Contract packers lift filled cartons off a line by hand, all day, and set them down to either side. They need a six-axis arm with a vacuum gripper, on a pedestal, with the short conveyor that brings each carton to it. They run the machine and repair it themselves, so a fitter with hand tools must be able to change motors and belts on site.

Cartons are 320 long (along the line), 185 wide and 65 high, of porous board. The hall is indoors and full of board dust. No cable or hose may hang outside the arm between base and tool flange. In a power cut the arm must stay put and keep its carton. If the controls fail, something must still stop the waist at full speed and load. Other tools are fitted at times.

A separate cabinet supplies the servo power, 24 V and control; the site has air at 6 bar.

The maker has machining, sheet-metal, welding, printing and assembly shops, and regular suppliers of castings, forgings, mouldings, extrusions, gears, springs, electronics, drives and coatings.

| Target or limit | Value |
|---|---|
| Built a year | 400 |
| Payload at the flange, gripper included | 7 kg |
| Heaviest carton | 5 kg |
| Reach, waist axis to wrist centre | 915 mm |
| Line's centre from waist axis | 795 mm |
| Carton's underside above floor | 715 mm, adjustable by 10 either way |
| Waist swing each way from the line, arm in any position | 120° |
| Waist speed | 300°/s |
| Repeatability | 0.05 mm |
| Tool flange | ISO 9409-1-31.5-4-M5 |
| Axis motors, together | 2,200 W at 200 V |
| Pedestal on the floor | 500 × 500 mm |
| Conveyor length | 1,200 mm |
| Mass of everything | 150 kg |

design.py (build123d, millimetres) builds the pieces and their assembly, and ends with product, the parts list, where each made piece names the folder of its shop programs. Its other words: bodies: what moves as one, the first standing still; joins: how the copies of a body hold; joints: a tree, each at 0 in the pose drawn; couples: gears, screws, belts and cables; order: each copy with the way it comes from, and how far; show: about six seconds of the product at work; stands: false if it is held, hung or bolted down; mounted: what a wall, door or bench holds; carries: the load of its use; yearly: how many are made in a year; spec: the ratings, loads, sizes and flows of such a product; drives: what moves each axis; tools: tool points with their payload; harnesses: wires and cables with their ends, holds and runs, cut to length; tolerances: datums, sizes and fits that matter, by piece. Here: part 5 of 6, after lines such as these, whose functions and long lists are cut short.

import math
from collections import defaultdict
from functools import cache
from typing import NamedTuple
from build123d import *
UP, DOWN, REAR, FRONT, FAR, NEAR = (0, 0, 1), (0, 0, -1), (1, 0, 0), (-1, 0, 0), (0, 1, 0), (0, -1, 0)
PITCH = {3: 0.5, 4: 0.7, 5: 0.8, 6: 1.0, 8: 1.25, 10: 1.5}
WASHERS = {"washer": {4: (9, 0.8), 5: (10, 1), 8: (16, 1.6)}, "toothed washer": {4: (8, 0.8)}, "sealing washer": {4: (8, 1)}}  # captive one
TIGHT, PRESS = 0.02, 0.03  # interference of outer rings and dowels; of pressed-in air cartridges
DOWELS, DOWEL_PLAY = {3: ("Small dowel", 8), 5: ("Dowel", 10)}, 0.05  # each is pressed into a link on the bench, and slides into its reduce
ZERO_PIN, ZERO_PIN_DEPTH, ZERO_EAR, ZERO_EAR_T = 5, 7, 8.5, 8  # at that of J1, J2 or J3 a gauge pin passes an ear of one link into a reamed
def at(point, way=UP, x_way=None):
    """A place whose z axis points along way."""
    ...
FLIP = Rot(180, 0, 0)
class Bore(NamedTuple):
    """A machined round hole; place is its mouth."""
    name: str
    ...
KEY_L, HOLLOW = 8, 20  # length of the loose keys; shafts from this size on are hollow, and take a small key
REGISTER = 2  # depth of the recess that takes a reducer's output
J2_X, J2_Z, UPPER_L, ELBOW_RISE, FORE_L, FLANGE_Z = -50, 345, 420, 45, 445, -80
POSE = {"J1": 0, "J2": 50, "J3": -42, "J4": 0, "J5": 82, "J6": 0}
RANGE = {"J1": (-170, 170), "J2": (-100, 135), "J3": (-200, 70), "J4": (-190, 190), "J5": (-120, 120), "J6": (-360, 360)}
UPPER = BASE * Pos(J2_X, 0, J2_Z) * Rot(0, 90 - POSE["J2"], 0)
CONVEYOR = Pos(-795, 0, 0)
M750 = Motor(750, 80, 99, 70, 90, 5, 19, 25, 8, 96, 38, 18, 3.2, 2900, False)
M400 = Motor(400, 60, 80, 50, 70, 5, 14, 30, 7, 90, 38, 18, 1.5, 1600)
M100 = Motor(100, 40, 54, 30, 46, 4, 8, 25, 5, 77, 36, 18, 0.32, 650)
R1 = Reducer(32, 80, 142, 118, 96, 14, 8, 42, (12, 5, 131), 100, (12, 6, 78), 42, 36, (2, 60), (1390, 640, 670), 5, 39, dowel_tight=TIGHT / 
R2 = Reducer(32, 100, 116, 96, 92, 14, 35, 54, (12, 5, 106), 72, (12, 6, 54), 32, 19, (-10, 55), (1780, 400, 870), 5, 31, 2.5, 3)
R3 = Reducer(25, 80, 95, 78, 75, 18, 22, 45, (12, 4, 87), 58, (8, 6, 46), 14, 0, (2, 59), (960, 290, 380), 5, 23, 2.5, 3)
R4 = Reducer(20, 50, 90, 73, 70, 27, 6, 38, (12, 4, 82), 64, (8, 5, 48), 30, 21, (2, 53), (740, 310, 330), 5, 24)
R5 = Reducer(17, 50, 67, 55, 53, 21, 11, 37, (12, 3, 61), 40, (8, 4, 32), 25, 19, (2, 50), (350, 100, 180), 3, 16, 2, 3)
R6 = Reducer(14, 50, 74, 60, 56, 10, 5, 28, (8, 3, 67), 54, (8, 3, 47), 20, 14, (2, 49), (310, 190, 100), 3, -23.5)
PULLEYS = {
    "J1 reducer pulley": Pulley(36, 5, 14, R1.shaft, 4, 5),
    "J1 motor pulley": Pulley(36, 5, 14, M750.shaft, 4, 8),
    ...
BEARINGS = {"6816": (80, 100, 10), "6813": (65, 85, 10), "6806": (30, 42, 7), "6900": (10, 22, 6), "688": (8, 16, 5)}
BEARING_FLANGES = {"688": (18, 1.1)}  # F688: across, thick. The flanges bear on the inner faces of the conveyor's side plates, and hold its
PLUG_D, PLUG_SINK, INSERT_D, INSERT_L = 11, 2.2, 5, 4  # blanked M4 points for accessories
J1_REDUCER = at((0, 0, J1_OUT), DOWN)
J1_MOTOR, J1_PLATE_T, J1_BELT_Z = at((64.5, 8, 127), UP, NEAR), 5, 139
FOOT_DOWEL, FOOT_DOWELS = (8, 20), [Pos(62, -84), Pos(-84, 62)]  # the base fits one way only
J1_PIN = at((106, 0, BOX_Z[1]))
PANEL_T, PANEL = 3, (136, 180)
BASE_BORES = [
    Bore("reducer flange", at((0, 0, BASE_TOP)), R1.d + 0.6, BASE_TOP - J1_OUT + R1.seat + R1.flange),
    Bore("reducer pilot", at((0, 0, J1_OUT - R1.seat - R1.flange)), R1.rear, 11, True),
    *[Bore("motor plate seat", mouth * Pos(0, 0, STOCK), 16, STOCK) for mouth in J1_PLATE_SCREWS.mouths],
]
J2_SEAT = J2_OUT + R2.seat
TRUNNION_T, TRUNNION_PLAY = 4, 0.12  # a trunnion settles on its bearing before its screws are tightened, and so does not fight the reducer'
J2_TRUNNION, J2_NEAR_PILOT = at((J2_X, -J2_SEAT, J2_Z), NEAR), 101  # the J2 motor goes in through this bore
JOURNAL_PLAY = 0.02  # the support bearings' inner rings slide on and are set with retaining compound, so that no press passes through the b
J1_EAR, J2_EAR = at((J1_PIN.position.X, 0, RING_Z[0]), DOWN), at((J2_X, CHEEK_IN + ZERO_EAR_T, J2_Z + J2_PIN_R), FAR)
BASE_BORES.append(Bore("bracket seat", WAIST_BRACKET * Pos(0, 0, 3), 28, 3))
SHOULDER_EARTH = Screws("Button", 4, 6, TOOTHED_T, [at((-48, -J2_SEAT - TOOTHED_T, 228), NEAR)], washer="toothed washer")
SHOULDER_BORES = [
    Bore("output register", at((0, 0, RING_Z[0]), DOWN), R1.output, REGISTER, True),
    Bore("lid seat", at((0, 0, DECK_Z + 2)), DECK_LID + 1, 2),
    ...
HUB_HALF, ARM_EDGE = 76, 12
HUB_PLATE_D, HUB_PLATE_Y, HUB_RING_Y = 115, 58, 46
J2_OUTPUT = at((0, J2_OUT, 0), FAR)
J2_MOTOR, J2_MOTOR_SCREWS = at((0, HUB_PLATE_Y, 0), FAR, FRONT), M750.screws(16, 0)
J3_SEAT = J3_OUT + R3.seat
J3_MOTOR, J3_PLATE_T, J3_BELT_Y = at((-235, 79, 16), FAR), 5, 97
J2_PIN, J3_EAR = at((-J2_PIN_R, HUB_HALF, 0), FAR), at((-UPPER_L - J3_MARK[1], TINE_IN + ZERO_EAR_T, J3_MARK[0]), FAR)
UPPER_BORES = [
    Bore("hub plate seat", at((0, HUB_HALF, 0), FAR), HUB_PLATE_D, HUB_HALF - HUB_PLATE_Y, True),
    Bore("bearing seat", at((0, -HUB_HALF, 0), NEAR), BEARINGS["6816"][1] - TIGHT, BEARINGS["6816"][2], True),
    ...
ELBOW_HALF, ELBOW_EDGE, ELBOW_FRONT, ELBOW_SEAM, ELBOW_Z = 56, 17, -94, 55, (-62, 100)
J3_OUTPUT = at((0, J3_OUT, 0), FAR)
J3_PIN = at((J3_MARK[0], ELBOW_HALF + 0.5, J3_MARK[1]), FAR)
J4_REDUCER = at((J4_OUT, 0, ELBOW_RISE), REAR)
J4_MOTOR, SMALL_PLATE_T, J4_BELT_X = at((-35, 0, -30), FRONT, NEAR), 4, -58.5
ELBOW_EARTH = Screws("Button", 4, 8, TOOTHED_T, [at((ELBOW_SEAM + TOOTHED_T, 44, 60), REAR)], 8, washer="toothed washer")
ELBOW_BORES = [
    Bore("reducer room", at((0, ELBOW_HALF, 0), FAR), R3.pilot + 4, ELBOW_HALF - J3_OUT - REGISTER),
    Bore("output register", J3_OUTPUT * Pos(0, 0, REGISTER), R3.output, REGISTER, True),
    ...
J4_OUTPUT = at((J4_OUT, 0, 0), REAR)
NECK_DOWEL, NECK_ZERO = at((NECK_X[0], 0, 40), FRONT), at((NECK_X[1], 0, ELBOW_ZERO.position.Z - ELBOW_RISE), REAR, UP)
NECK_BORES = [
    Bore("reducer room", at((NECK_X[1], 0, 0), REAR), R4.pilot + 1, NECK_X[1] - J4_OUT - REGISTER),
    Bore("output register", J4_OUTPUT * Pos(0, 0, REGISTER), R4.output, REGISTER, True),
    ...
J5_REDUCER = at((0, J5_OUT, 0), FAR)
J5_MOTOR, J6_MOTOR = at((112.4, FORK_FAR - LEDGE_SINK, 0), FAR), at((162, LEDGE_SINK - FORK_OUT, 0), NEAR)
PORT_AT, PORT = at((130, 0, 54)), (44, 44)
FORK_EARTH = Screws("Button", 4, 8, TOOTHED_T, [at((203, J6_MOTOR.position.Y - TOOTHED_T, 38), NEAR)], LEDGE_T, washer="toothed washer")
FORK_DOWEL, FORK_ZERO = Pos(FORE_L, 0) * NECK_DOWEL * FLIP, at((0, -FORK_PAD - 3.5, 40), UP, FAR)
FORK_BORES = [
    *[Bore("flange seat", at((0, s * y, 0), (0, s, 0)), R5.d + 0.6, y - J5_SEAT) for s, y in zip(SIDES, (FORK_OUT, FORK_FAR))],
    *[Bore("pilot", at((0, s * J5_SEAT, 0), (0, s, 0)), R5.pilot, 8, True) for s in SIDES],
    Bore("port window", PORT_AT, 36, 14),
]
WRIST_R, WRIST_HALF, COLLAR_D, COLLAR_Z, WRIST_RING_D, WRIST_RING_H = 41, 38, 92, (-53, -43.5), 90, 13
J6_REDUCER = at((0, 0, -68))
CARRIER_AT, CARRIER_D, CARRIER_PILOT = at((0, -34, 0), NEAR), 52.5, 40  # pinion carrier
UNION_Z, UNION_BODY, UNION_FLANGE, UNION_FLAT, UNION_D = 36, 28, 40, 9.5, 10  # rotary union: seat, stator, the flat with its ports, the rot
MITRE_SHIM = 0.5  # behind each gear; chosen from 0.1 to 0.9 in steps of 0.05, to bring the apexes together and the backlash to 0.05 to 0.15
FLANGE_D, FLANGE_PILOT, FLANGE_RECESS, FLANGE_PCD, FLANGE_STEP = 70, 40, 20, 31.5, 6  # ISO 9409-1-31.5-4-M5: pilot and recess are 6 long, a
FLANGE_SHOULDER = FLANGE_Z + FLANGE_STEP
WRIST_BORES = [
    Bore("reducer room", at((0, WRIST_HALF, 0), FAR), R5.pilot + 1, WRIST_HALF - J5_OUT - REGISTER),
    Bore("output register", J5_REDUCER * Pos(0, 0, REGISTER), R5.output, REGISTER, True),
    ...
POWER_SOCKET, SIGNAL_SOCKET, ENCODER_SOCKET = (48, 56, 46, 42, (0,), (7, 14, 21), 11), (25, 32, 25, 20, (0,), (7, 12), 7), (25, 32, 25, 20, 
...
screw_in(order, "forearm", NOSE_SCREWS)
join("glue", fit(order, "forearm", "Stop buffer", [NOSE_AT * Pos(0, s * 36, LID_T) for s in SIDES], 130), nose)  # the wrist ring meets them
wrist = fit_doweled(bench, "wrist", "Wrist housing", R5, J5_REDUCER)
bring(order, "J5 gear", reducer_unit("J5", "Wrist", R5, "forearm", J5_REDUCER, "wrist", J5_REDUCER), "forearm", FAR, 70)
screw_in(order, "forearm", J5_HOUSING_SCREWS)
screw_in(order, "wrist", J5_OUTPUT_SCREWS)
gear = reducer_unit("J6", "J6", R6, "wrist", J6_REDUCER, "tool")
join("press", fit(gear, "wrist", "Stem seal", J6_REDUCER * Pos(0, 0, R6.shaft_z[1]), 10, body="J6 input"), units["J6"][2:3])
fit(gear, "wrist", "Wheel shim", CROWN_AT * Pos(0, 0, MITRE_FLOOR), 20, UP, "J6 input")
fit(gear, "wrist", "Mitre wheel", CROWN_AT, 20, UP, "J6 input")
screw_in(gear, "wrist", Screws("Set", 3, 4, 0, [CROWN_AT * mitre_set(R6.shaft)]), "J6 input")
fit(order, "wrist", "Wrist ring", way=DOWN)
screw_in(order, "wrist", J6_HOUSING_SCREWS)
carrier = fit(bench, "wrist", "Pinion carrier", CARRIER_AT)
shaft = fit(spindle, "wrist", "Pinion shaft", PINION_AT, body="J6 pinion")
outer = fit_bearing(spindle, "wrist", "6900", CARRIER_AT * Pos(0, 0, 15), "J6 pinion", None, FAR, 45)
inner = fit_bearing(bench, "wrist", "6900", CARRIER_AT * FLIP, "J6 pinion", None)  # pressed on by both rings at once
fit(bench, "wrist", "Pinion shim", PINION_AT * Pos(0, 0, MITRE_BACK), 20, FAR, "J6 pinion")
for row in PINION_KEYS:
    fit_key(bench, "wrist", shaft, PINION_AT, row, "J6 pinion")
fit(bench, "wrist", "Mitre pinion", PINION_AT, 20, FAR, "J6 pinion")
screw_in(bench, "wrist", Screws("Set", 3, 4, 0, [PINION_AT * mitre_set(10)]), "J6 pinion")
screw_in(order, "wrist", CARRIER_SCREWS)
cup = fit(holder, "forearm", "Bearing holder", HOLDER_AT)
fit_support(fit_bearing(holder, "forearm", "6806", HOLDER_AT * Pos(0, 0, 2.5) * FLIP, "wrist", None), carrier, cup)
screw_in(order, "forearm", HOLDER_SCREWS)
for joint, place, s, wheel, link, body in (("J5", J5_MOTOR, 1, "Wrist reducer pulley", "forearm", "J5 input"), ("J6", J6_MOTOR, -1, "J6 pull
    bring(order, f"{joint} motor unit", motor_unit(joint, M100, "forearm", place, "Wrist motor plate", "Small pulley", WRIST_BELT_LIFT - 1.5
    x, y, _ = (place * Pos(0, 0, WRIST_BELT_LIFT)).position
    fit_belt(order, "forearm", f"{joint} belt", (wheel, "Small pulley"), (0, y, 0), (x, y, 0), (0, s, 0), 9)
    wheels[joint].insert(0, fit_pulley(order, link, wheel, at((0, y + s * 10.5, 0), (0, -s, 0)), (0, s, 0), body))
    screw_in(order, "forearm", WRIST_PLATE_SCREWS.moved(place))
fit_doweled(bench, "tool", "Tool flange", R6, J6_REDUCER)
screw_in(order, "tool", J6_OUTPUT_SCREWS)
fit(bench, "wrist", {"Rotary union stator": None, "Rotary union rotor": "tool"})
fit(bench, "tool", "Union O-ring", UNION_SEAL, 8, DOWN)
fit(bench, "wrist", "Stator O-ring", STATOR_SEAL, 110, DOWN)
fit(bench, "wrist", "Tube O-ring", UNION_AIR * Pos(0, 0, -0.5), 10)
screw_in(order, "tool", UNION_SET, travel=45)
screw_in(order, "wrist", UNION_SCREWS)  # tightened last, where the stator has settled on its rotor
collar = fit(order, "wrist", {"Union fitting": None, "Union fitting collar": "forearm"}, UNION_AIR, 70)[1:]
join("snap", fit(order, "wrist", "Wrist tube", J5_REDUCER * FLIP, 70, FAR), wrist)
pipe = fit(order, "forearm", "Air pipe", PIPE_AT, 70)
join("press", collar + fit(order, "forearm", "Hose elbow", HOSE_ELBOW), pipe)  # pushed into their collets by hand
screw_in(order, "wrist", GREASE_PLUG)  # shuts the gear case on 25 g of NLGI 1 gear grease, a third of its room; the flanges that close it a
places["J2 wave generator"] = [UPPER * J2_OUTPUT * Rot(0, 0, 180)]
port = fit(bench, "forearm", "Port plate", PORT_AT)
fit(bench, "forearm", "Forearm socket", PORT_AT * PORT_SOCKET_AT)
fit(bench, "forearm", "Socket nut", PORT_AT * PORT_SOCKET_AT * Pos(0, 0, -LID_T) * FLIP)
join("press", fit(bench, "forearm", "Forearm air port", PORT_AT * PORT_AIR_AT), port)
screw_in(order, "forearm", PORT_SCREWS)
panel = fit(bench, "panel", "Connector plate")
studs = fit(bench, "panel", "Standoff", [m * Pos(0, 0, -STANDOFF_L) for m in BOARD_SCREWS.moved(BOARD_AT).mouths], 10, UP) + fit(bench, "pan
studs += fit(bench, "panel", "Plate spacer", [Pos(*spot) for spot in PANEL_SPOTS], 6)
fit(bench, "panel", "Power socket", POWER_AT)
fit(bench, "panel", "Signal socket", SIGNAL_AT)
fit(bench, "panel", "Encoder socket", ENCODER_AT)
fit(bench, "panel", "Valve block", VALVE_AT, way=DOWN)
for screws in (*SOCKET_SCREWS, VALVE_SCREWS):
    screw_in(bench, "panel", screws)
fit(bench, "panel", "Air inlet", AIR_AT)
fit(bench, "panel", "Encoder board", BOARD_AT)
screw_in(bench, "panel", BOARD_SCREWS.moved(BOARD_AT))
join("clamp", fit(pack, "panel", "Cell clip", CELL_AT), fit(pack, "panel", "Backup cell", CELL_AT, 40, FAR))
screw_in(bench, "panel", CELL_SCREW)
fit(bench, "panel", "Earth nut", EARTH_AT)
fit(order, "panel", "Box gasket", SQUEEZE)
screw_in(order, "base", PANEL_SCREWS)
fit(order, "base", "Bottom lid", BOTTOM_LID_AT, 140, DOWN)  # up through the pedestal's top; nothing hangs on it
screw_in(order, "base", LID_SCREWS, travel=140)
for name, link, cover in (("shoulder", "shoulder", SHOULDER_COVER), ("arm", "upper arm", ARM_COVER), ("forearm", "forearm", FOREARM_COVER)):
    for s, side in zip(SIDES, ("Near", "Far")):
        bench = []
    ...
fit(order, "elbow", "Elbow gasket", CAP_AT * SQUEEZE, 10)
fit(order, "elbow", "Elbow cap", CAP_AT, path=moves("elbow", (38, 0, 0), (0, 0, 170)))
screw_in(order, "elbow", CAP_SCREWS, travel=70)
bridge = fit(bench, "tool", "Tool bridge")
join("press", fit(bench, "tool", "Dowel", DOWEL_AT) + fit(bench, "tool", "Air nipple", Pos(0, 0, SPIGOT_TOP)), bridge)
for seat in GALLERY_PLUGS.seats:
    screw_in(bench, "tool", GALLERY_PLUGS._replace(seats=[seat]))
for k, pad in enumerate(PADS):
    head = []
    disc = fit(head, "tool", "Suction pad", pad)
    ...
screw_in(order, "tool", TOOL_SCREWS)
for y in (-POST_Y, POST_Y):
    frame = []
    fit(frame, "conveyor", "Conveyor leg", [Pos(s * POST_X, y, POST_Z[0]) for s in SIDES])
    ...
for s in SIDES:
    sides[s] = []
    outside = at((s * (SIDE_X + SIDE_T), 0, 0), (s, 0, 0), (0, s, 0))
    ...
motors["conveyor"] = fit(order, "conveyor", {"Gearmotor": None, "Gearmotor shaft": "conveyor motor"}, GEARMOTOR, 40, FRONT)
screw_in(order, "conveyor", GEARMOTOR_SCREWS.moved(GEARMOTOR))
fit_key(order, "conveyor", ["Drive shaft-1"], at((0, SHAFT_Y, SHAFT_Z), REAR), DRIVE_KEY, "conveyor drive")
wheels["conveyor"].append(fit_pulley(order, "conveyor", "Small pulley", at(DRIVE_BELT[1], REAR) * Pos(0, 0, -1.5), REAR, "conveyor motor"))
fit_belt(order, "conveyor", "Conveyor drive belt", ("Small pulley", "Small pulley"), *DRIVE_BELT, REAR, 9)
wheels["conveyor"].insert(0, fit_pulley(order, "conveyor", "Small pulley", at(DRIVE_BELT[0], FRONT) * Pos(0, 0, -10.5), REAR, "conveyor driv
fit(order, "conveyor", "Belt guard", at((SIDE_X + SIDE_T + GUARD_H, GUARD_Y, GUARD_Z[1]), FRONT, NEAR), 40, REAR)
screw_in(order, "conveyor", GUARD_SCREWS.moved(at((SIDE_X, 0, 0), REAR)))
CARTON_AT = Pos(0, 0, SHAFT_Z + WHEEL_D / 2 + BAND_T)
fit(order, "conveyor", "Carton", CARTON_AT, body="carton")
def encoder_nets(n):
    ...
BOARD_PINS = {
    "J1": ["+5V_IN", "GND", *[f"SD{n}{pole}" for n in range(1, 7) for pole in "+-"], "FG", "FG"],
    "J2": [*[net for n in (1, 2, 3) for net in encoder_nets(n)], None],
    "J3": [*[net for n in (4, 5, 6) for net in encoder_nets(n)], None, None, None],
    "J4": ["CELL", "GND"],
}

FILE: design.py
WRIST_PLUG, WRIST_COUPLER = at((206, 27, -8), (-2, 4, 1)), at((207, 26, 7), (-2, 3, 1))
POWER_PAIRS = {"large": ("Mini-Fit 2x8", at((116, -10, 56), UP, FAR)), "small": ("Micro-Fit 2x12", at((116, 32, 56), UP, FAR))}
USER_PAIRS = {"signals": ("DF11 2x8", at((130, -27, 70), UP, FAR))}
CAP_PAIRS = {"drives": ("Micro-Fit 2x7", Pos(80, 39, 46)), "encoders": ("DF11 2x7", Pos(80, 28, 46)), "users": ("DF11 2x8", Pos(80, 18, 46)),
             "air1": ("fitting", Pos(94, 31, 42)), "air2": ("fitting", Pos(94, 19, 42))}
PORT_PAIRS = {"port_plug": ("DF11 2x6", at((180, -7, 31), FRONT))}
USER_NETS = ["+24V", "0V", "IN1", "IN2", "+24V", "0V", *[f"IN{n}" for n in range(3, 7)], *[f"OUT{n}" for n in range(1, 7)], "VALVE1", "VALVE2", "0V"]
WRIST_PINS, PORT_PINS, VALVE_PINS = range(1, 5), range(5, 17), range(17, 20)  # of the user socket
SERVOS = [  # frame, place, motor, phase wire, amps
    ("base", J1_MOTOR, M750, "AWG20", 4.7), ("upper arm", J2_MOTOR, M750, "AWG20", 4.7), ("upper arm", J3_MOTOR, M400, "AWG22", 2.8),
    ("elbow", J4_MOTOR, M100, "AWG26", 1.1), ("forearm", J5_MOTOR, M100, "AWG26", 1.1), ("forearm", J6_MOTOR, M100, "AWG26", 1.1),
]


def end(copy, by, link, place, **more):
    plane = Plane(FRAMES[link] * place)
    return {"on": copy, "by": by, "at": xyz(plane.origin), "out": xyz(plane.z_dir), "row": xyz(plane.x_dir), **more}


def inline(by, link, place, mate, **more):
    """One half of a plug pair or hose coupler."""
    return {key: value for key, value in end(None, by, link, place, mates=mate, body=link, **more).items() if value}


def halves(pairs, link, other, turn=Pos()):
    """One harness's halves of these pairs, which mate with those of the same names in the other."""
    return {name: inline(by, link, place * turn, f"{other}.{name}") for name, (by, place) in pairs.items()}


def solder_cups(copy, link, place, *rings):
    cups = contacts(place, *rings)
    return end(copy, "solder", link, place, fitted_in_place=True, pins={str(n): point(link, cup.position) for n, cup in enumerate(cups, 1)})


def hold(link, where, along, tie=None, **more):
    return {"at": point(link, where), "along": heading(link, along), **({"tie": tie} if tie else {}), **more}


def led(link, *through):
    return [point(link, where) for where in through]


def motor_ends(*axes):
    ends = {}
    for n in axes:
        link, place, m, *_ = SERVOS[n - 1]
        for name, plug, socket in zip(("motor", "encoder"), ("Micro-Fit 2x3", "JST GH 7"), motor_sockets(m)):
            ends[f"{name}{n}"] = end(motors[f"J{n}"][0], plug, link, place * socket, keyed=f"label J{n}")
    return ends


def motor_lines(*axes):
    """Net, wire and amps of each lead of these motors: phases, earth and brake."""
    lines = []
    for n in axes:
        *_, gauge, amps = SERVOS[n - 1]
        leads = [(f"U{n}", gauge, "red", amps), (f"V{n}", gauge, "white", amps), (f"W{n}", gauge, "black", amps), ("PE", gauge, "green-yellow", 0), (f"BRAKE{n}+", "AWG26", "yellow", 0.4), (f"BRAKE{n}-", "AWG26", "blue", 0.4)]
        lines += [(net, f"{size} flex PTFE 600 V {colour}", load) for net, size, colour, load in leads]
    return lines


def user_lines(pins, amps=0.5):
    colours = {"+24V": "brown", "0V": "blue"}
    return [(net, f"AWG28 flex PTFE {colours.get(net, 'grey')}", amps if net in colours else 0.05) for net in (USER_NETS[pin - 1] for pin in pins)]


def strung(lines, start, stop, start_pin=1, stop_pin=1):
    """Wires for these lines between two ends, pin after pin."""
    return [[net, f"{start}.{start_pin + k}", f"{stop}.{stop_pin + k}", wire, amps] for k, (net, wire, amps) in enumerate(lines)]


CABLES = {  # thin-wall ETFE cores, laid up with a short pitch under a PTFE tape, without a jacket: kind, across
    "brake": ("2x0.14 robot cable", 1.7), "AWG22": ("4x0.34+2x0.14 robot cable, 600 V", 2.9), "AWG26": ("6x0.14 robot cable, 600 V", 2.5),
    "encoder": ("7x0.08 screened robot cable, twisted pairs and drain wire", 2.4), "wrist": ("4x0.08 robot cable", 1.7), "port": ("12x0.08 robot cable", 2.9),
}


def cable(size, cores, start, stop, start_pin=1, stop_pin=1):
    """Cores (net, colour, amps) between two ends, pin after pin."""
    kind, d = CABLES[size]
    return {"kind": kind, "d": d, "from": start, "to": stop, "cores": [[net, str(start_pin + k), str(stop_pin + k), colour, amps] for k, (net, colour, amps) in enumerate(cores)]}


def phase_wires(rows):
    return [wire for n, *ends in rows for wire in strung(motor_lines(n)[:4], *ends)]


def motor_cores(n):
    return [(net, wire.split()[-1] + " 0.14 mm2" * net.startswith("BRAKE"), amps) for net, wire, amps in motor_lines(n)]


def brake_pairs(rows):
    return [cable("brake", motor_cores(n)[4:], start, stop, a + 4, b + 4) for n, start, stop, a, b in rows]


def motor_cables(rows):
    return [cable(SERVOS[n - 1][3], motor_cores(n), *ends) for n, *ends in rows]


def encoder_cables(rows):
    cores = {"red": 0.11, "black": 0.11, "blue": 0.03, "violet": 0.03, "orange": 0.01, "brown": 0.01, "clear": 0}
    return [cable("encoder", zip(encoder_nets(n), cores, cores.values()), *ends) for n, *ends in rows]


def user_cable(size, pins, *ends):
    colours = "brown blue white green pink yellow black grey red violet orange clear".split()
    return cable(size, [(net, colour, amps) for (net, _, amps), colour in zip(user_lines(pins), colours)], *ends)


def hoses(*links):
    return [{"kind": "PU hose 4x2.5", "d": 4, "from": start, "to": stop} for start, stop in links]


BOND = [("PE", "AWG18 flex PTFE 600 V green-yellow", 0)]
# Motors and encoders: axis, the two ends, and its first pin at each
ARM_MOTORS = [(1, "large", "motor1", 1, 1), (2, "large", "motor2", 7, 1), (3, "small", "motor3", 1, 1), (4, "small", "motor4", 7, 1), (5, "small", "drives", 13, 1), (6, "small", "drives", 19, 7)]
FOREARM_MOTORS = [(5, "drives", "motor5", 1, 1), (6, "drives", "motor6", 7, 1)]
ARM_ENCODERS = [(1, "axes123", "encoder1", 1, 1), (2, "axes123", "encoder2", 8, 1), (3, "axes123", "encoder3", 15, 1), (4, "axes456", "encoder4", 1, 1), (5, "axes456", "encoders", 8, 1), (6, "axes456", "encoders", 15, 8)]
FOREARM_ENCODERS = [(5, "encoders", "encoder5", 1, 1), (6, "encoders", "encoder6", 8, 1)]
power_harness = {
    "name": "Power link", "after": "Earth nut-1",
    "ends": {
        "power": solder_cups("Power socket-1", "panel", POWER_AT * Pos(0, 0, -9) * FLIP, *POWER_SOCKET[5:]),
        "earth": end("Earth stud-1", "ring M4", "panel", at(EARTH_AT.position, REAR, DOWN)),
        **halves(POWER_PAIRS, "base", "Arm"),
    },
    "runs": [
        ["power", 80, *led("base", (138, 4, 45), (148, 4, 28)), "earth"],
        ["power", 105, *led("base", (140, -2, 72), (135, -6, 96), (121, -10, 95)), "large"],
        ["power", 110, *led("base", (140, 10, 70), (135, 24, 92), (121, 32, 90)), "small"],
    ],
    "wires": [["PE", "power.37", "earth.1", "AWG16 green-yellow"], *strung(motor_lines(1, 2), "power", "large"), *strung(motor_lines(3, 4, 5, 6), "power", "small", 13), *strung(BOND * 3, "power", "large", 38, 13)],
}
user_harness = {
    "name": "User link", "after": "Earth nut-1",
    "ends": {
        "user": solder_cups("Signal socket-1", "panel", SIGNAL_AT * Pos(0, 0, -9) * FLIP, *SIGNAL_SOCKET[5:]),
        "coils": end("Valve block-1", "lead", "panel", VALVE_AT * Pos(0, 14, -VALVE[2]) * FLIP),
        **halves(USER_PAIRS, "base", "Arm"),
    },
    "runs": [["user", 55, *led("base", (136, -26, 104)), "signals"], ["user", 75, *led("base", (132, -36, 110), (122, -42, 94)), "coils"]],
    "wires": [*strung(user_lines([*WRIST_PINS, *PORT_PINS]), "user", "signals"), *strung(user_lines(VALVE_PINS, 0.1), "user", "coils", VALVE_PINS[0])],
}
arm_harness = {
    "name": "Arm", "after": elbow_bond,
    "ends": {
        **halves(POWER_PAIRS, "base", "Power link", FLIP), **halves(USER_PAIRS, "base", "User link", FLIP), **halves(CAP_PAIRS, "elbow", "Forearm", FLIP), **motor_ends(1, 2, 3, 4),
        "bond": end(bond, "ring M4", "shoulder", at(SHOULDER_EARTH.mouths[0].position, REAR, NEAR)),
        "elbow_bond": end(elbow_bond, "ring M4", "elbow", at(ELBOW_EARTH.mouths[0].position, (0, -0.6, -0.8), REAR)),
        "axes123": {"board": "Encoder board-1", "ref": "J2"},
        "axes456": {"board": "Encoder board-1", "ref": "J3"},
        **{f"valve{n}": end("Valve block-1", "fitting", "panel", VALVE_AT * port) for n, port in enumerate(VALVE_PORTS, 1)},
    },
    "holds": {
        "box": hold("base", (84, -43, 22), FRONT),
        "floor": hold("base", (1, 0, 36), UP, "Axis bracket-1"),
        "cheek": hold("shoulder", (4.5, -68, 226), NEAR, "Cable bracket-1"),
        "rail": hold("upper arm", (-152, -48.5, 16), FRONT, "Harness rail-1", after="Harness rail-1"),
        "tine": hold("upper arm", (-312, -80.5, 26), FRONT, "Tie saddle-1"),
        "cap": hold("elbow", (36, 27.5, 8), REAR, "Cable bracket-2"),
    },
    "runs": [
        ["large", 66, *led("base", (113, -22, 26)), "box"],
        ["small", 108, *led("base", (116, 20, 25), (114, -22, 21)), "box"],
        ["signals", 82, *led("base", (124, -34, 32)), "box"],
        ["axes123", 190, *led("base", (130, -38, 138), (116, -51, 100), (114, -51, 42)), "box"],
        ["axes456", 200, *led("base", (128, -10, 138), (112, -46, 104), (110, -50, 44)), "box"],
        ["valve1", 76, *led("base", (112, -42, 44)), "box"],
        ["valve2", 84, *led("base", (112, -42, 52)), "box"],
        ["box", 72, *led("base", (58, -38, 14), (43, -21, 10)), "motor1"],
        ["box", 78, *led("base", (68, -38, 14), (68, -25, 10), (82, -14, 10)), "encoder1"],
        ["box", 128, *led("base", (45, -46, 18), (13, -36, 14), (2, -14, 14)), "floor"],
        ["floor", 246, *led("base", (0, 0, 80), (0, 0, 125), (0, 0, 165), (0, 0, 195), (1, -11, 218), (2, -36, 226)), "cheek"],
        ["cheek", 65, *led("shoulder", (-4, -93, 226)), "bond"],
        ["cheek", 410, *led("shoulder", (3, -103, 242), (-8, -112, 280), (-35, -104, 322)), *led("upper arm", (-12, -76, 0), (-45, -53, 3), (-90, -49, 12)), "rail"],
        {"via": ["rail", 262, *led("upper arm", (-178, -40, 4), (-160, -30, -14), (-90, -36, -20), (-48, -46, -24), (-27, -57, -24)), "motor2"], "cover": "ties"},
        {"via": ["rail", 255, *led("upper arm", (-178, -42, 28), (-160, -34, 44), (-90, -38, 34), (-48, -46, 26), (-28, -56, 24)), "encoder2"], "cover": "ties"},
        ["rail", 112, *led("upper arm", (-178, -30, 4), (-190, 2, -14)), "motor3"],
        ["rail", 100, *led("upper arm", (-180, -36, 6), (-194, -10, -14)), "encoder3"],
        {"via": ["rail", 175, *led("upper arm", (-225, -49, 17), (-268, -66, 22)), "tine"], "cover": "braid"},
        ["tine", 300, *led("upper arm", (-370, -92, 18), (-414, -80, 3)), *led("elbow", (-8, -40, 3), (-22, -2, 6), (-8, 28, 8)), "cap"],
        ["cap", 60, *led("elbow", (58, 30, 24)), "elbow_bond"],
        ["cap", 185, *led("elbow", (66, 26, -12), (74, 0, -32), (56, -38, -26), (24, -38, -8)), "motor4"],
        ["cap", 170, *led("elbow", (66, 24, -14), (70, 0, -38), (56, -34, -32), (36, -32, -10)), "encoder4"],
        ["cap", 68, "drives"],
        ["cap", 70, "encoders"],
        ["cap", 72, "users"],
        ["cap", 78, *led("elbow", (78, 30, 10)), "air1"],
        ["cap", 79, *led("elbow", (78, 22, 10)), "air2"],
    ],
    "wires": [*phase_wires(ARM_MOTORS[:2]), *strung(BOND, "large", "bond", 13), *strung(BOND, "large", "elbow_bond", 14), *strung(BOND, "large", "drives", 15, 13)],
    "cables": [
        *brake_pairs(ARM_MOTORS[:2]), *motor_cables(ARM_MOTORS[2:]), *encoder_cables(ARM_ENCODERS),
        user_cable("wrist", WRIST_PINS, "signals", "users"), user_cable("port", PORT_PINS, "signals", "users", 5, 5), *hoses(("valve1", "air1"), ("valve2", "air2")),
    ],
}
forearm_harness = {
    "name": "Forearm", "after": fork_bond,
    "ends": {
        **halves(CAP_PAIRS, "elbow", "Arm"), **halves(PORT_PAIRS, "forearm", "Port", FLIP), **motor_ends(5, 6),
        "fork_bond": end(fork_bond, "ring M4", "forearm", at(FORK_EARTH.mouths[0].position, DOWN, NEAR)),
        "port_air": end("Forearm air port-1", "fitting", "forearm", PORT_AT * PORT_AIR_AT * at((4, 0, -18), REAR), fitted_in_place=True),
        "wrist": inline("JST SM 4", "forearm", WRIST_PLUG * FLIP, "Wrist.arm"),
        "wrist_air": inline("fitting", "forearm", WRIST_COUPLER * FLIP, "Wrist.arm_air"),
    },
    "holds": {
        "plugs": hold("elbow", (80, -2, 80), NEAR),
        "axis": hold("elbow", (48, 0, ELBOW_RISE), FRONT, "Axis bracket-2"),
        "neck": hold("forearm", (246, 0, 0), FRONT, "Axis bracket-3", after="Axis bracket-3"),
    },
    "runs": [
        ["drives", 59, "plugs"],
        ["encoders", 51, "plugs"],
        ["users", 43, "plugs"],
        ["air1", 59, "plugs"],
        ["air2", 52, "plugs"],
        ["plugs", 114, *led("elbow", (85, -23, 70), (91, -14, 50), (74, 0, 45)), "axis", 247.1, "neck"],
        ["neck", 128, *led("forearm", (218, -4, -10), (185, -7, -30)), "motor5"],
        ["neck", 138, *led("forearm", (218, -8, -8), (185, -20, -26)), "encoder5"],
        ["neck", 75, *led("forearm", (218, -12, 0), (204, -38, 6)), "fork_bond"],
        ["neck", 75, "motor6"],
        ["neck", 85, "encoder6"],
        ["neck", 82, *led("forearm", (215, -5, 14)), "port_plug"],
        ["neck", 128, *led("forearm", (215, 2, 12), (180, 8, 35)), "port_air"],
        ["neck", 46, "wrist"],
        ["neck", 53, "wrist_air"],
    ],
    "wires": strung(BOND, "drives", "fork_bond", 13),
    "cables": [
        *motor_cables(FOREARM_MOTORS), *encoder_cables(FOREARM_ENCODERS), user_cable("wrist", WRIST_PINS, "users", "wrist"), user_cable("port", PORT_PINS, "users", "port_plug", 5),
        *hoses(("air1", "wrist_air"), ("air2", "port_air")),
    ],
}
harnesses = [
    power_harness, user_harness, arm_harness, forearm_harness,
    {"name": "Port", "after": "Socket nut-1",
     "ends": {"port": solder_cups("Forearm socket-1", "forearm", PORT_AT * PORT_SOCKET_AT * Pos(0, 0, -7) * FLIP, (3, 9), 4), **halves(PORT_PAIRS, "forearm", "Forearm")},
     "runs": [["port", 60, *led("forearm", (140, -7, 32)), "port_plug"]],
     "wires": strung(user_lines(PORT_PINS), "port_plug", "port")},
    {"name": "Wrist", "after": "Hose elbow-1",
     "ends": {"arm": inline("JST SM 4", "forearm", WRIST_PLUG, "Forearm.wrist", fitted_in_place=True), "arm_air": inline("fitting", "forearm", WRIST_COUPLER, "Forearm.wrist_air", fitted_in_place=True),
              # The hose holds elbow and pipe still while the wrist turns in the rotary fitting
              "union_air": end("Hose elbow-1", "fitting", "forearm", HOSE_ELBOW * HOSE_MOUTH, fitted_in_place=True),
              "union": end("Rotary union stator-1", "lead", "wrist", UNION_LEADS, pitch=0.8)},
     "holds": {"ledge": hold("forearm", (165, 59, 34), FRONT, "Tie saddle-2")},
     "runs": [["arm", 66, "ledge"], ["arm_air", 63, "ledge"],
              ["ledge", 159, *led("forearm", (120, 64, 35), (65, 80, 27)), "union_air"],
              ["ledge", 255, *led("forearm", (120, 62, 38), (60, 76, 32), (14, 83, 18), (-3, 79, 7), (-5, 62, 2), (-4, 40, -3)), "union"]],
     "wires": strung(user_lines(WRIST_PINS, 0.06), "arm", "union"),
     "cables": hoses(("arm_air", "union_air"))},
    {"name": "Encoder link", "after": "Encoder board-1",
     "ends": {"socket": solder_cups("Encoder socket-1", "panel", ENCODER_AT * Pos(0, 0, -9) * FLIP, *ENCODER_SOCKET[5:]), "board": {"board": "Encoder board-1", "ref": "J1"}},
     "runs": [{"via": ["socket", 75, *led("base", (128, 24, 130)), "board"], "cover": "twisted"}],
     "wires": [[net, f"socket.{pin}", f"board.{pin}", f"AWG26 PTFE {('black', 'red')[pin % 2] if pin < 3 else ('violet', 'blue')[pin % 2]}", 0.7 if pin < 3 else 0.03] for pin, net in enumerate(BOARD_PINS["J1"], 1)]},
    {"name": "Cell lead", "after": "@backup cell",
     "ends": {"cell": end("Backup cell-1", "lead", "panel", CELL_AT * at((0, -CELL_L / 2, CELL_D / 2 + 1), NEAR)), "board": {"board": "Encoder board-1", "ref": "J4"}},
     "runs": [{"via": ["cell", 90, *led("base", (146, 46, 110), (132, 43, 142)), "board"], "cover": "twisted"}],
     "wires": [["CELL", "cell.1", "board.1", "AWG26 red", 0.001], ["GND", "cell.2", "board.2", "AWG26 black", 0.001]]},
    {"name": "Tool", "after": "@rotary union",
     "ends": {"union": end("Rotary union rotor-1", "lead", "tool", TOOL_LEADS, pitch=0.8),
              **{f"switch{n}": end(f"Vacuum switch-{n}", "JST GH 3", "tool", place * SWITCH_SOCKET, keyed=f"label {n}", fitted_in_place=True, after="@tool") for n, place in enumerate(SWITCHES, 1)}},
     "holds": {"fork": hold("tool", (0, 39, LEAD_SLOT_TOP - 2.5), FAR)},
     "runs": [["union", 38, *led("tool", (0, 9, LEAD_SLOT_TOP - 3.3)), "fork"], *[["fork", 88, *led("tool", (s * 14, 49, -78), (s * 36, 38, -94)), f"switch{n}"] for n, s in ((1, 1), (2, -1))]],
     "wires": [[net, f"union.{pin}", f"switch{n}.{k}", f"AWG28 flex PTFE {colour}", 0.03] for n in (1, 2) for k, (net, pin, colour) in enumerate((("+24V", 1, "brown"), ("0V", 2, "blue"), (f"IN{n}", 2 + n, "grey")), 1)]},
    {"name": "Conveyor",
     "ends": {"motor": end("Gearmotor-1", "lead", "conveyor", GEARMOTOR * GEARMOTOR_GLAND), "sensor": end("Carton sensor-1", "lead", "conveyor", sensor_at * at((SENSOR[0] / 2, 6, SENSOR[2] / 2), REAR)),
              "cabinet": {"by": "open", "at": point("conveyor", POST_X, SHAFT_Y + 80, 4), "out": NEAR}},
     "holds": {"strip": hold("conveyor", (POST_X, STRIP_SADDLE.position.X, 695.5), FAR, "Tie saddle-3"),
               **{name: hold("conveyor", (POST_X, POST_Y + 18, z), DOWN, "Conveyor leg-4") for name, z in (("high", 530), ("low", 170))}},
     "runs": [["sensor", 122, "strip", 236, *led("conveyor", (76, 325, 692), (76, 362, 672), (81, 367, 600)), "high"],
              ["motor", 132, *led("conveyor", (62, 366, 626), (68, 370, 590)), "high", 365, "low", 335, *led("conveyor", (POST_X, POST_Y + 35, 70), (POST_X, POST_Y + 110, 7)), "cabinet"]],
     "cables": [{"kind": "5x0.25 control cable", "d": 4.8, "from": "cabinet", "to": "motor",
                 "cores": [["+24V", "1", "1", "brown", 1.2], ["0V", "2", "2", "blue", 1.2], ["RUN", "3", "3", "black", 0.01], ["PULSE", "4", "4", "white", 0.01], ["ALARM", "5", "5", "grey", 0.01]]},
                {"kind": "3x0.1 sensor cable", "d": 2.4, "from": "cabinet", "to": "sensor", "cores": [["+24V", "6", "1", "brown", 0.03], ["0V", "7", "2", "blue", 0.03], ["CARTON", "8", "3", "black", 0.01]]}]},
]

# ---------------------------------------------------------------- pieces

IVORY, COVER_IVORY, WHITE, ANODISED, ZINC = "#f3f1e2 paint", "#f3f1e2 plastic", "#f4f4f0 paint", "aluminium", "zinc steel"
MADE = [
    ("cast iron", IVORY, "Base, Shoulder"),
    ("aluminium A356", IVORY, "Upper arm, Elbow housing, Forearm neck, Forearm fork, Wrist housing"),  # ordered from the foundry in temper T6
    ("ABS", COVER_IVORY, "Near shoulder cover, Far shoulder cover, Near arm cover, Far arm cover, Near forearm cover, Far forearm cover, Elbow cap"),
    ("rubber NBR", "black rubber", "Stop buffer, Arm buffer"),
    ("foam", "black rubber", "Shoulder gasket, Arm gasket, Forearm gasket, Eye gasket, Elbow gasket, Box gasket"),
    ("foam", "#e6e7e8 plastic", "Pad seal"),
    ("steel C45", "blackened steel", "J2 trunnion, J3 trunnion, Hub plate, Pinion carrier, Pinion shaft"),
    ("alloy steel 42CrMo4", IVORY, "Stop block"),
    ("stainless steel 303", "stainless steel", "Tool flange, Drive shaft, Idler shaft, Air nipple"),
    ("stainless steel 304", "stainless steel", "Air pipe"),
    ("aluminium 6061-T6", ANODISED, ", ".join(PULLEYS) + ", Bearing holder, Tool bridge, Ejector top plate, Suction pad, Leg end plate, Side plate, Belt wheel"),
    ("aluminium 6061-T6", IVORY, "Wrist ring, Ejector block"),
    ("aluminium 6063-T6", ANODISED, "Conveyor leg, Cross rail"),
    ("aluminium 5052-H32", IVORY, "Deck lid, Nose plate, Port plate"),
    ("acetal (POM)", "white plastic", "Waist tube, Cable tube, Wrist tube, Wear strip"),
    ("mild steel S235", ZINC, "J1 motor plate, J3 motor plate, J4 motor plate, Wrist motor plate, Connector plate"),
    ("steel DC01", ZINC, "Bottom lid, Cable bracket, Axis bracket, Harness rail, Panel shim"),
    ("mild steel S235", WHITE, "Pedestal leg, Pedestal rail, Slim pedestal rail, Pedestal top, Pedestal foot"),
    ("steel DC01", "#b9b9af paint", "Pedestal panel"),
    ("steel DC01", WHITE, "Belt guard"),
    ("FR4", "green plastic", "Encoder board"),
]
STANDARDS = {"Cap": "ISO4762", "Button": "ISO7380", "Set": "ISO4026"}


def thread(place, d, depth, male=False, pitch=None):
    return {"male": male, "d": d, "pitch": pitch or PITCH[d], "from": xyz(place.position), "to": xyz((place * Pos(0, 0, -depth)).position)}


def bought(name, material, finish, grams, threads=(), **more):
    return {"bought": name, "material": material, "finish": finish, "grams": grams, **({"threads": list(threads)} if threads else {}), **more}


def bought_screw(kind, d, length, washer):
    name = f"{STANDARDS[kind]} M{d}x{length}"
    if not washer:
        return {"bought": name}
    thickness = WASHERS[washer][d][1]
    grams = round(0.006 * d**2 * (length + 2.5 * d), 1)
    grade, finish = ("12.9, black oxide", "blackened steel") if kind == "Cap" else ("8.8, zinc-plated", ZINC)
    return bought(f"screw and washer assembly: {name}, {grade}, with captive {washer}", "steel", finish, grams, [thread(Pos(0, 0, -thickness), d, length - thickness, True)])


pieces = {name: {"folder": name.lower().replace(" ", "_"), "material": material, "finish": finish} for material, finish, names in MADE for name in names.split(", ")}
pieces |= {name: bought_screw(*size) for name, size in hardware.items()}
pieces |= {name: bought(label, "rubber CR", "black rubber", round(size[2] * size[3] / 80)) for name, (label, size) in belts.items()}
for m in (M750, M400, M100):
    label = f"AC servo motor {m.watts} W 200 V, 3000 rpm rated, 6000 rpm max, frame {m.frame}, with 24 V brake {m.brake} N m and 17-bit multi-turn absolute encoder"
    pieces[f"{m.watts} W motor stator"] = bought(label, "steel", "#2b2d30 paint", round(0.69 * m.grams) - 30)
    pieces[f"{m.watts} W motor rotor"] = bought(label, "steel", "steel", round(0.22 * m.grams))
    pieces[f"{m.watts} W motor brake"] = bought(label, "steel", "blackened steel", round(0.09 * m.grams))
    pieces[f"{m.watts} W motor encoder"] = bought(label, "PBT", "black plastic", 30)

for kind, g in (("J1", R1), ("J2", R2), ("J3", R3), ("J4", R4), ("Wrist", R5), ("J6", R6)):
    label = f"strain wave reducer size {g.size}, {g.ratio}:1, sealed unit with crossed roller bearing" + ", high-torque type" * (g is R3)
    pieces[f"{kind} circular spline"] = bought(label, "steel", "steel", g.grams[0])
    pieces[f"{kind} flexspline"] = bought(label, "steel", "steel", g.grams[1], [thread(m, g.output_bolts[1], 11) for m in g.output_screws(0, 0).mouths])
    pieces[f"{kind} wave generator"] = bought(label, "steel", "steel", g.grams[2])
    pieces[f"{kind} output seal"] = bought(label, "rubber NBR", "black rubber", round(g.output / 50, 1))
for number, grams in (("6816", 150), ("6813", 126), ("6806", 24), ("6900", 9), ("688", 4)):
    suffix = " C3" * (number == "6900")  # both its rings are pressed, which would take up a normal clearance
    label = "sealed ball bearing {}-2RS{}, {} x {} x {}".format("F" * (number in BEARING_FLANGES) + number, suffix, *BEARINGS[number])
    if number in BEARING_FLANGES:
        label += ", flange {} x {}".format(*BEARING_FLANGES[number])
    pieces |= {f"Bearing {number} {ring} ring": bought(label, "bearing steel 100Cr6", "steel", grams / 2) for ring in ("inner", "outer")}
UNION, GEARED = "rotary union with slip ring, one air passage with M5 inlet, four 2 A circuits", "gear motor 24 V 15 W brushless, 20:1, 150 rpm, with driver and encoder"
ROTARY = "straight rotary push-in fitting M5 for 4 mm hose or pipe, with gasket and hexagon socket"
pieces |= {
    "Wheel shim": bought(f"precision shim 14 x 20 x {MITRE_SHIM}, from a set of 0.1 to 0.9", "steel", "steel", 0.6),
    "Pinion shim": bought(f"precision shim 10 x 13 x {MITRE_SHIM}, from a set of 0.1 to 0.9", "steel", "steel", 0.2),
    "Lock nut": {"bought": "ISO4032 M10"},
    "Foot dowel": {"bought": "ISO2338 8x20"},
    "Dowel": {"bought": "ISO2338 5x10"},
    "Small dowel": {"bought": "ISO2338 3x8"},
    "Key": bought(f"parallel key DIN 6885 A 3 x 3 x {KEY_L}", "steel", "steel", 0.5),
    "Earth stud": {"bought": "STUD M{}x{}".format(*EARTH_STUD)},
    "Earth nut": bought("hexagon nut M4 with captive toothed washer", "steel", ZINC, 1, [thread(FLIP, EARTH_STUD[0], EARTH_NUT[1])]),
    "Plate spacer": bought("self-clinching spacer for M4, unthreaded, 4 long", "steel", ZINC, 0.8),
    "Standoff": bought(f"blind self-clinching standoff M3 x {STANDOFF_L}", "steel", ZINC, 0.7, [thread(Pos(0, 0, STANDOFF_L), 3, 4)]),
    "Threaded insert": {"bought": f"INSERT M4x{INSERT_L}"},
    "Union O-ring": {"bought": "ORING 4x1"},
    "Stator O-ring": {"bought": "ORING 25.5x1.5"},
    "Tube O-ring": {"bought": "ORING 15x1.5"},
    "Stem seal": bought("shaft sealing ring G 10 x 14 x 3", "rubber NBR", "black rubber", 0.5),
    "Union fitting": bought(ROTARY, "brass", "nickel", 2, [thread(Pos(), 5, 3.5, True)]),
    "Union fitting collar": bought(ROTARY, "brass", "nickel", 3),
    "Hose elbow": bought("push-in elbow connector for 4 mm hose or pipe", "PBT", "black plastic", 2),
    "Pad O-ring": {"bought": "ORING 7x1.5"},
    "Inlet O-ring": {"bought": "ORING 4x1.5"},
    "Mitre wheel": bought("hardened spiral mitre gear, module 1, 30 teeth, bore 20 with keyway", "steel", "blackened steel", 35, [thread(mitre_set(R6.shaft), 3, 3.5)]),
    "Mitre pinion": bought("hardened spiral mitre gear, module 1, 30 teeth, bore 10 with keyway", "steel", "blackened steel", 35, [thread(mitre_set(10), 3, 3.7)]),
    "Rotary union stator": bought(UNION, "aluminium", ANODISED, 60, [thread(UNION_AIR, 5, 4)]),
    "Rotary union rotor": bought(UNION, "stainless steel", "stainless steel", 55),
    "Power socket": bought("circular flange socket, 42 pins, 13 A 250 V, keyed", "zinc", "nickel", 130),
    "Signal socket": bought("circular flange socket, 19 pins, 3 A, one key", "zinc", "nickel", 40),
    "Encoder socket": bought("circular flange socket, 16 pins, 3 A, three keys", "zinc", "nickel", 40),
    "Forearm socket": bought("M12 panel socket, 12 pins, 1.5 A, thread M16x1.5", "brass", "black plastic", 8, [thread(Pos(), PORT_SOCKET_D, 7, True, 1.5)]),
    "Socket nut": bought("lock nut M16x1.5", "brass", "nickel", 3, [thread(FLIP, PORT_SOCKET_D, 3, pitch=1.5)]),
    "Forearm air port": bought("press-in elbow cartridge for 4 mm hose", "brass", "nickel", 6),
    "Air inlet": bought("push-in fitting M10x1 for 6 mm hose, with captive gasket", "brass", "nickel", 12, [thread(Pos(), 10, 9, True, 1)]),
    "Valve block": bought("twin 3/2 solenoid valve 24 V 2 x 1 W, one normally open and one normally closed, 4 mm push-in outlets, common exhaust with sintered filter in the mounting face", "aluminium", "#3a5f9a plastic", 70,
                          [thread(VALVE_AT.inverse() * AIR_AT * Pos(0, 0, -PANEL_T), 10, 8, pitch=1), *[thread(m, 3, 7) for m in VALVE_SCREWS.seen_from(VALVE_AT).mouths]]),
    "Backup cell": bought("primary cell pack ER14505 3.6 V 2.4 Ah with lead", "steel", "#6b3fa0 plastic", 19),
    "Cell clip": bought("P-clip 14.5", "PA6", "black plastic", 2),
    "Tie saddle": bought("screw-on cable tie mount, M3", "PA6", "white plastic", 1),
    "Ejector": bought("vacuum ejector cartridge, nozzle 1.0", "brass", "brass", 7),
    "Silencer": bought("sintered elbow silencer with 8 mm stem", "bronze", "brass", 12),
    "Relief screw": bought("vacuum relief needle M6 with sealing collar and self-locking knurled screw", "brass", "nickel", 4, [thread(Pos(), 6, 7, True)]),
    "Vacuum switch": bought("vacuum switch 24 V PNP, 0 to -100 kPa, on a sealed M5 banjo screw", "PBT", "#dcdcdc plastic", 15, [thread(Pos(), 5, 5, True)]),
    "Pillar": bought(f"hexagon spacer M{PILLAR_THREAD} x {COLUMN_H}, male and female", "stainless steel", "stainless steel", 12, [thread(Pos(), PILLAR_THREAD, PILLAR_STUD, True), thread(Pos(0, 0, COLUMN_H), PILLAR_THREAD, 10)]),
    "Levelling foot": bought("levelling foot 70, M10", "steel", ZINC, 190, [thread(Pos(0, 0, STEM_TOP), 10, 67, True)]),
    "Angle bracket": bought("pre-assembled angle bracket 30 x 30 for slotted profile, with two captive M6 cap screws", "aluminium", ANODISED, 26,
                            [thread(mouth, ANGLE_SCREWS.d, ANGLE_SCREWS.length - ANGLE_T, True) for mouth in ANGLE_SCREWS.mouths]),
    "Slot nut": bought("T-slot nut M6, slot 8", "steel", ZINC, 7, [thread(Pos(0, 0, -0.6), 6, 7.4)]),
    "Conveyor belt": bought("endless elastic flat belt, polyurethane, 10 x 2 x 2000", "TPU", "#12d41e plastic", 50),  # drawn as fitted, stretched by 5%
    "Gearmotor": bought(GEARED, "aluminium", "#dfe8df paint", 950, [thread(m, 5, 10) for m in GEARMOTOR_SCREWS.mouths]),
    "Gearmotor shaft": bought(GEARED, "steel", "steel", 50),
    "Carton sensor": bought("convergent reflective photoelectric sensor 24 V PNP, side view, 5 to 30 mm, 1 ms, with lead", "PBT", "black plastic", 4),
    "Carton": bought("carton 320 x 185 x 65", "card", "white paint", 500, prop=True),
}

# ---------------------------------------------------------------- joints and drives


def hinge(name, on, moves, link, origin, way, **more):
    return {"name": name, "type": "hinge", "on": on, "moves": moves, "at": point(link, origin), "axis": heading(link, way), **more}


# A rated torque is the motor's, times belt and reducer, at about 75% efficiency; that of J6 is set lower. A peak stays within the reducer's repeated peak.
# The ranges are the bare arm's. With the tool on, J5 goes past 90 degrees only while J6 holds the pads across the forearm.
AXES = {  # carried by, moves, frame, origin, direction, reducer, motor; rated and peak N m, degrees a second
    "J1": ("base", "shoulder", "base", J1_REDUCER.position, UP, R1, J1_MOTOR, 140, 300, 333),
    "J2": ("shoulder", "upper arm", "upper arm", (0, 0, 0), NEAR, R2, None, 175, 330, 267),
    "J3": ("upper arm", "elbow", "upper arm", (-UPPER_L, 0, 0), NEAR, R3, J3_MOTOR, 76, 170, 333),
    "J4": ("elbow", "forearm", "elbow", J4_REDUCER.position, FRONT, R4, J4_MOTOR, 16.2, 34, 450),
    "J5": ("forearm", "wrist", "forearm", (0, 0, 0), NEAR, R5, J5_MOTOR, 16.2, 34, 405),
    "J6": ("wrist", "tool", "wrist", J6_REDUCER.position, DOWN, R6, None, 6.9, 18, 605),
}
joints, couples, drives = [], [], []
for name, (on, moves, link, origin, way, g, motor_at, rated, peak, speed) in AXES.items():
    joints += [hinge(name, on, moves, link, origin, way, range=[limit - POSE[name] for limit in RANGE[name]]), hinge(f"{name} input", moves if name == "J2" else on, f"{name} input", link, origin, way)]
    # The J2 motor rides on the link that it drives, which adds one turn.
    couples.append({"follows": f"{name} input", "drive": name, "ratio": -g.ratio - (name == "J2"), "between": [units[name][2], units[name][1]], "unit": True})
    drives.append({"joint": name, "by": motors[name], "rated": rated, "peak": peak, "speed": speed, "brake": True})
    if motor_at:
        joints.append(hinge(f"{name} motor", on, f"{name} motor", link, motor_at.position, way))
        couples.append({"follows": f"{name} motor", "drive": f"{name} input", "between": wheels[name][::-1], "belt": f"{name} belt-1"})
drives[-1]["with"] = "J5"
drives.append({"joint": "conveyor motor", "by": motors["conveyor"], "rated": 0.8, "peak": 1.2, "speed": 900})
joints += [
    hinge("J6 pinion", "wrist", "J6 pinion", "wrist", CARRIER_AT.position, NEAR),
    hinge("J6 motor", "forearm", "J6 motor", "forearm", J6_MOTOR.position, NEAR),
    hinge("conveyor motor", "base", "conveyor motor", "conveyor", GEARMOTOR.position, FRONT),
    hinge("conveyor drive", "base", "conveyor drive", "conveyor", (0, SHAFT_Y, SHAFT_Z), FRONT),
    hinge("conveyor idler", "base", "conveyor idler", "conveyor", (0, -SHAFT_Y, SHAFT_Z), FRONT),
    {"name": "carton", "type": "slide", "on": "base", "moves": "carton", "at": point("conveyor", CARTON_AT.position), "axis": UP, "range": [0, 200], "loose": True},
]
couples += [
    {"follows": "J6 pinion", "drive": "J6 input", "ratio": -1, "between": ["Mitre pinion-1", "Mitre wheel-1"]},
    {"follows": "J6 motor", "drive": "J6 pinion", "between": wheels["J6"][::-1], "belt": "J6 belt-1"},
    {"follows": "conveyor drive", "drive": "conveyor motor", "between": wheels["conveyor"], "belt": "Conveyor drive belt-1"},
    {"follows": "conveyor idler", "drive": "conveyor drive", "between": ["Belt wheel-3", "Belt wheel-1"], "belt": "Conveyor belt-1"},
]


def over_carton(lift):
    """Joint values that hold the pads level and along the carton, lift above its top. Across it they would overhang and not seal."""
    reach = UPPER.position.X - CONVEYOR.position.X
    rise = CARTON_AT.position.Z + CARTON[2] + lift + PAD_H + SEAL_T - PAD_TOP - UPPER.position.Z
    span, fore = math.hypot(reach, rise), math.hypot(FORE_L, ELBOW_RISE)
    j2 = math.degrees(math.atan2(reach, rise) - math.acos((UPPER_L**2 + span**2 - fore**2) / (2 * UPPER_L * span)))
    j3 = 90 + math.degrees(math.atan2(ELBOW_RISE, FORE_L) - math.acos((UPPER_L**2 + fore**2 - span**2) / (2 * UPPER_L * fore)))
    return {name: round(value - POSE[name], 2) for name, value in (("J2", j2), ("J3", j3), ("J5", 90 - j2 - j3), ("J6", 90))}


show = [
    {"move": over_carton(100), "seconds": 1},
    {"move": over_carton(0), "seconds": 0.5},
    *[{"move": {**over_carton(lift), "carton": lift}, "seconds": 0.3, "steady": True} for lift in (50, 100, 150, 100, 50, 0)],
    {"move": over_carton(200), "seconds": 0.7},
    {"move": {"J1": 45, "J2": -20, "J3": 35, "J4": 70, "J5": -15, "J6": 180}, "seconds": 1},
    {"move": {"J1": -45, "J4": -70, "J6": -180}, "seconds": 1.5},
    {"move": {**dict.fromkeys(AXES, 0), "conveyor motor": 720}, "seconds": 1},
]


def fits(bores, position=0.05, shafts=(), datum=None, faces=()):
    """The drawing's limits for a piece's seats, its journals and pilots (diameter, z, class) and the faces that set gears. Seats that are drawn under a round size stay tight."""
    def limits(d):
        return [-TIGHT if d > 50 else -TIGHT / 2, TIGHT / 2] if d % 1 > 0.9 else "H7"

    features = [{"at": xyz((b.place * Pos(0, 0, -1.5)).position), "d": b.d, "size": limits(b.d), **({} if b is datum else {"position": position})} for b in bores if b.fit]
    features += [{"at": xyz(place.position), "place": 0.05} for place in faces]
    datums = {"datums": [xyz((datum.place * Pos(r, 0, z)).position) for r, z in ((datum.d / 2 - 1, -datum.depth), (datum.d / 2, -datum.depth / 2))]} if datum else {}
    return {"general": "ISO 2768-mK", **datums, "features": features + [{"at": [0, 0, z], "d": round(d, 3), "size": size} for d, z, size in shafts]}


def seat_at(z, d, way=UP):
    return Bore("seat", at((0, 0, z), way), d, REGISTER, True)


def dowel_hole(g, output):
    return Bore("dowel", output * g.dowel_mouth, g.dowel_seat, g.dowel, True)


def gauge_holes(*mouths):
    return [Bore("gauge pin", mouth, ZERO_PIN, ZERO_PIN_DEPTH, True) for mouth in mouths]


def trunnion_fits(pilot, bearing, reach):
    return fits([], shafts=[(pilot - TRUNNION_PLAY, -3, "h8"), (BEARINGS[bearing][0] - JOURNAL_PLAY, -reach - 5, "js6")])


tolerances = {
    "Base": fits([*BASE_BORES, *gauge_holes(J1_PIN)]), "Shoulder": fits([*SHOULDER_BORES, dowel_hole(R1, J1_REDUCER), *gauge_holes(J1_EAR, J2_EAR)]),
    # The upper arm's other seats are measured from that of the hub plate.
    "Upper arm": fits([*UPPER_BORES, *gauge_holes(J2_PIN, J3_EAR)], 0.06, datum=UPPER_BORES[0]),
    "Elbow housing": fits([*ELBOW_BORES, dowel_hole(R3, J3_OUTPUT), *gauge_holes(J3_PIN)], 0.03),
    "Forearm neck": fits([*NECK_BORES, dowel_hole(R4, J4_OUTPUT), Bore("dowel", NECK_DOWEL, 5 - TIGHT, 5, True)], 0.03),
    "Forearm fork": fits([*FORK_BORES, Bore("dowel", FORK_DOWEL, 5 + DOWEL_PLAY, 5, True)], 0.04),
    "Wrist housing": fits([*WRIST_BORES, dowel_hole(R5, J5_REDUCER)], 0.03, faces=[Pos(R6.d / 2, 0, COLLAR_Z[0]), Pos(UNION_FLANGE / 2 - 3, 0, UNION_Z), CARRIER_AT * Pos(CARRIER_D / 2 - 3, 0)]),
    "J2 trunnion": trunnion_fits(J2_NEAR_PILOT, "6816", J2_SEAT - HUB_HALF), "J3 trunnion": trunnion_fits(R3.pilot, "6813", J3_SEAT - ELBOW_HALF),
    "Hub plate": fits([seat_at(HUB_HALF - HUB_PLATE_Y, R2.output), seat_at(0, M750.pilot, DOWN), dowel_hole(R2, J2_MOTOR.inverse() * J2_OUTPUT)], 0.03, [(HUB_PLATE_D - 0.03, 9, "h6")]),
    "Pinion carrier": fits([seat_at(z, BEARINGS["6900"][1] - TIGHT / 2, way) for z, way in ((-6, DOWN), (21, UP))], 0.03, [(CARRIER_PILOT - 0.03, -3, "h6"), (BEARINGS["6806"][0] - JOURNAL_PLAY, 12, "js6")]),
    "Pinion shaft": fits([], shafts=[(PINION_JOURNAL, 40, "js6"), (PINION_SEAT, 17, "h7")]),
    "Bearing holder": fits([seat_at(-5, BEARINGS["6806"][1] - TIGHT, DOWN)], 0.03, [(R5.pilot - 0.03, -3, "h6")]),
    "Tool flange": fits([seat_at(FLANGE_Z, FLANGE_RECESS, DOWN), seat_at(FLANGE_SHOULDER, UNION_D, DOWN), Bore("dowel", DOWEL_AT * Pos(0, 0, 10), 5, 5, True), dowel_hole(R6, J6_REDUCER)], 0.02, [(FLANGE_PILOT, FLANGE_Z + 3, "h8")]),
    "Tool bridge": fits([seat_at(SPIGOT_TOP, NIPPLE_D - TIGHT), Bore("dowel", DOWEL_AT * Pos(0, 0, 5), 5 - TIGHT, 5, True)], 0.02),
}

# Air: 6 bar at the inlet leave about 4 at the two nozzles, which take 90 l/min. At the -12 kPa expected on a porous carton the pads hold 190 N.
flows = [{"of": "air", "bar": 6, "in": point("tool", 0, 0, GALLERY_Z), "out": point("tool", (pad * Pos(JET_X[1], 0, JET_Z)).position), "bore": 1} for pad in PADS]

def copies(name, shape=None):
    """A piece at each of its places. A screw is made to the size that its name stands for."""
    shape = shape or make_screw(*hardware[name])
    return [place * shape for place in places[name]]


if __name__ == "__main__":
    assembly = Compound(children=[
        *copies("Pedestal foot", make_pedestal_foot()),  # Pedestal foot
        *copies("Pedestal leg", make_pedestal_leg()),  # Pedestal leg
        *copies("Pedestal rail", make_pedestal_rail()),  # Pedestal rail
        *copies("Slim pedestal rail", make_slim_rail()),  # Slim pedestal rail
        *copies("Pedestal top", make_pedestal_top()),  # Pedestal top
        *copies("Foot dowel", make_dowel(*FOOT_DOWEL)),  # Foot dowel
        *copies("Panel shim", make_panel_shim()),  # Panel shim
        *copies("Pedestal panel", make_pedestal_panel()),  # Pedestal panel
        *copies("Base", make_base()),  # Base
        *copies("J1 circular spline", make_reducer_housing(R1)),  # J1 circular spline
        *copies("J1 flexspline", make_flexspline(R1)),  # J1 flexspline
        *copies("J1 wave generator", make_wave_generator(R1)),  # J1 wave generator
        *copies("J1 output seal", make_output_seal(R1)),  # J1 output seal
        *copies("J1 reducer pulley", make_j1_reducer_pulley()),  # J1 reducer pulley
        *copies("J1 motor plate", make_j1_motor_plate()),  # J1 motor plate
        *copies("750 W motor stator", make_stator(M750)),  # 750 W motor stator
        *copies("750 W motor rotor", make_rotor(M750)),  # 750 W motor rotor
        *copies("750 W motor brake", make_brake(M750)),  # 750 W motor brake
        *copies("750 W motor encoder", make_encoder(M750)),  # 750 W motor encoder
        *copies("J1 motor pulley", make_j1_motor_pulley()),  # J1 motor pulley
        *copies("J1 belt", make_belt(*belts["J1 belt"][1])),  # J1 belt
        *copies("Bottom lid", make_bottom_lid()),  # Bottom lid
        *copies("Tie saddle", make_tie_saddle()),  # Tie saddle
        *copies("Stop block", make_stop_block()),  # Stop block
        *copies("Stop buffer", make_stop_buffer()),  # Stop buffer
        *copies("Arm buffer", make_arm_buffer()),  # Arm buffer
        *copies("Shoulder", make_shoulder()),  # Shoulder
        *copies("Waist tube", make_waist_tube()),  # Waist tube
        *copies("Cable bracket", make_cable_bracket()),  # Cable bracket
        *copies("Axis bracket", make_axis_bracket()),  # Axis bracket
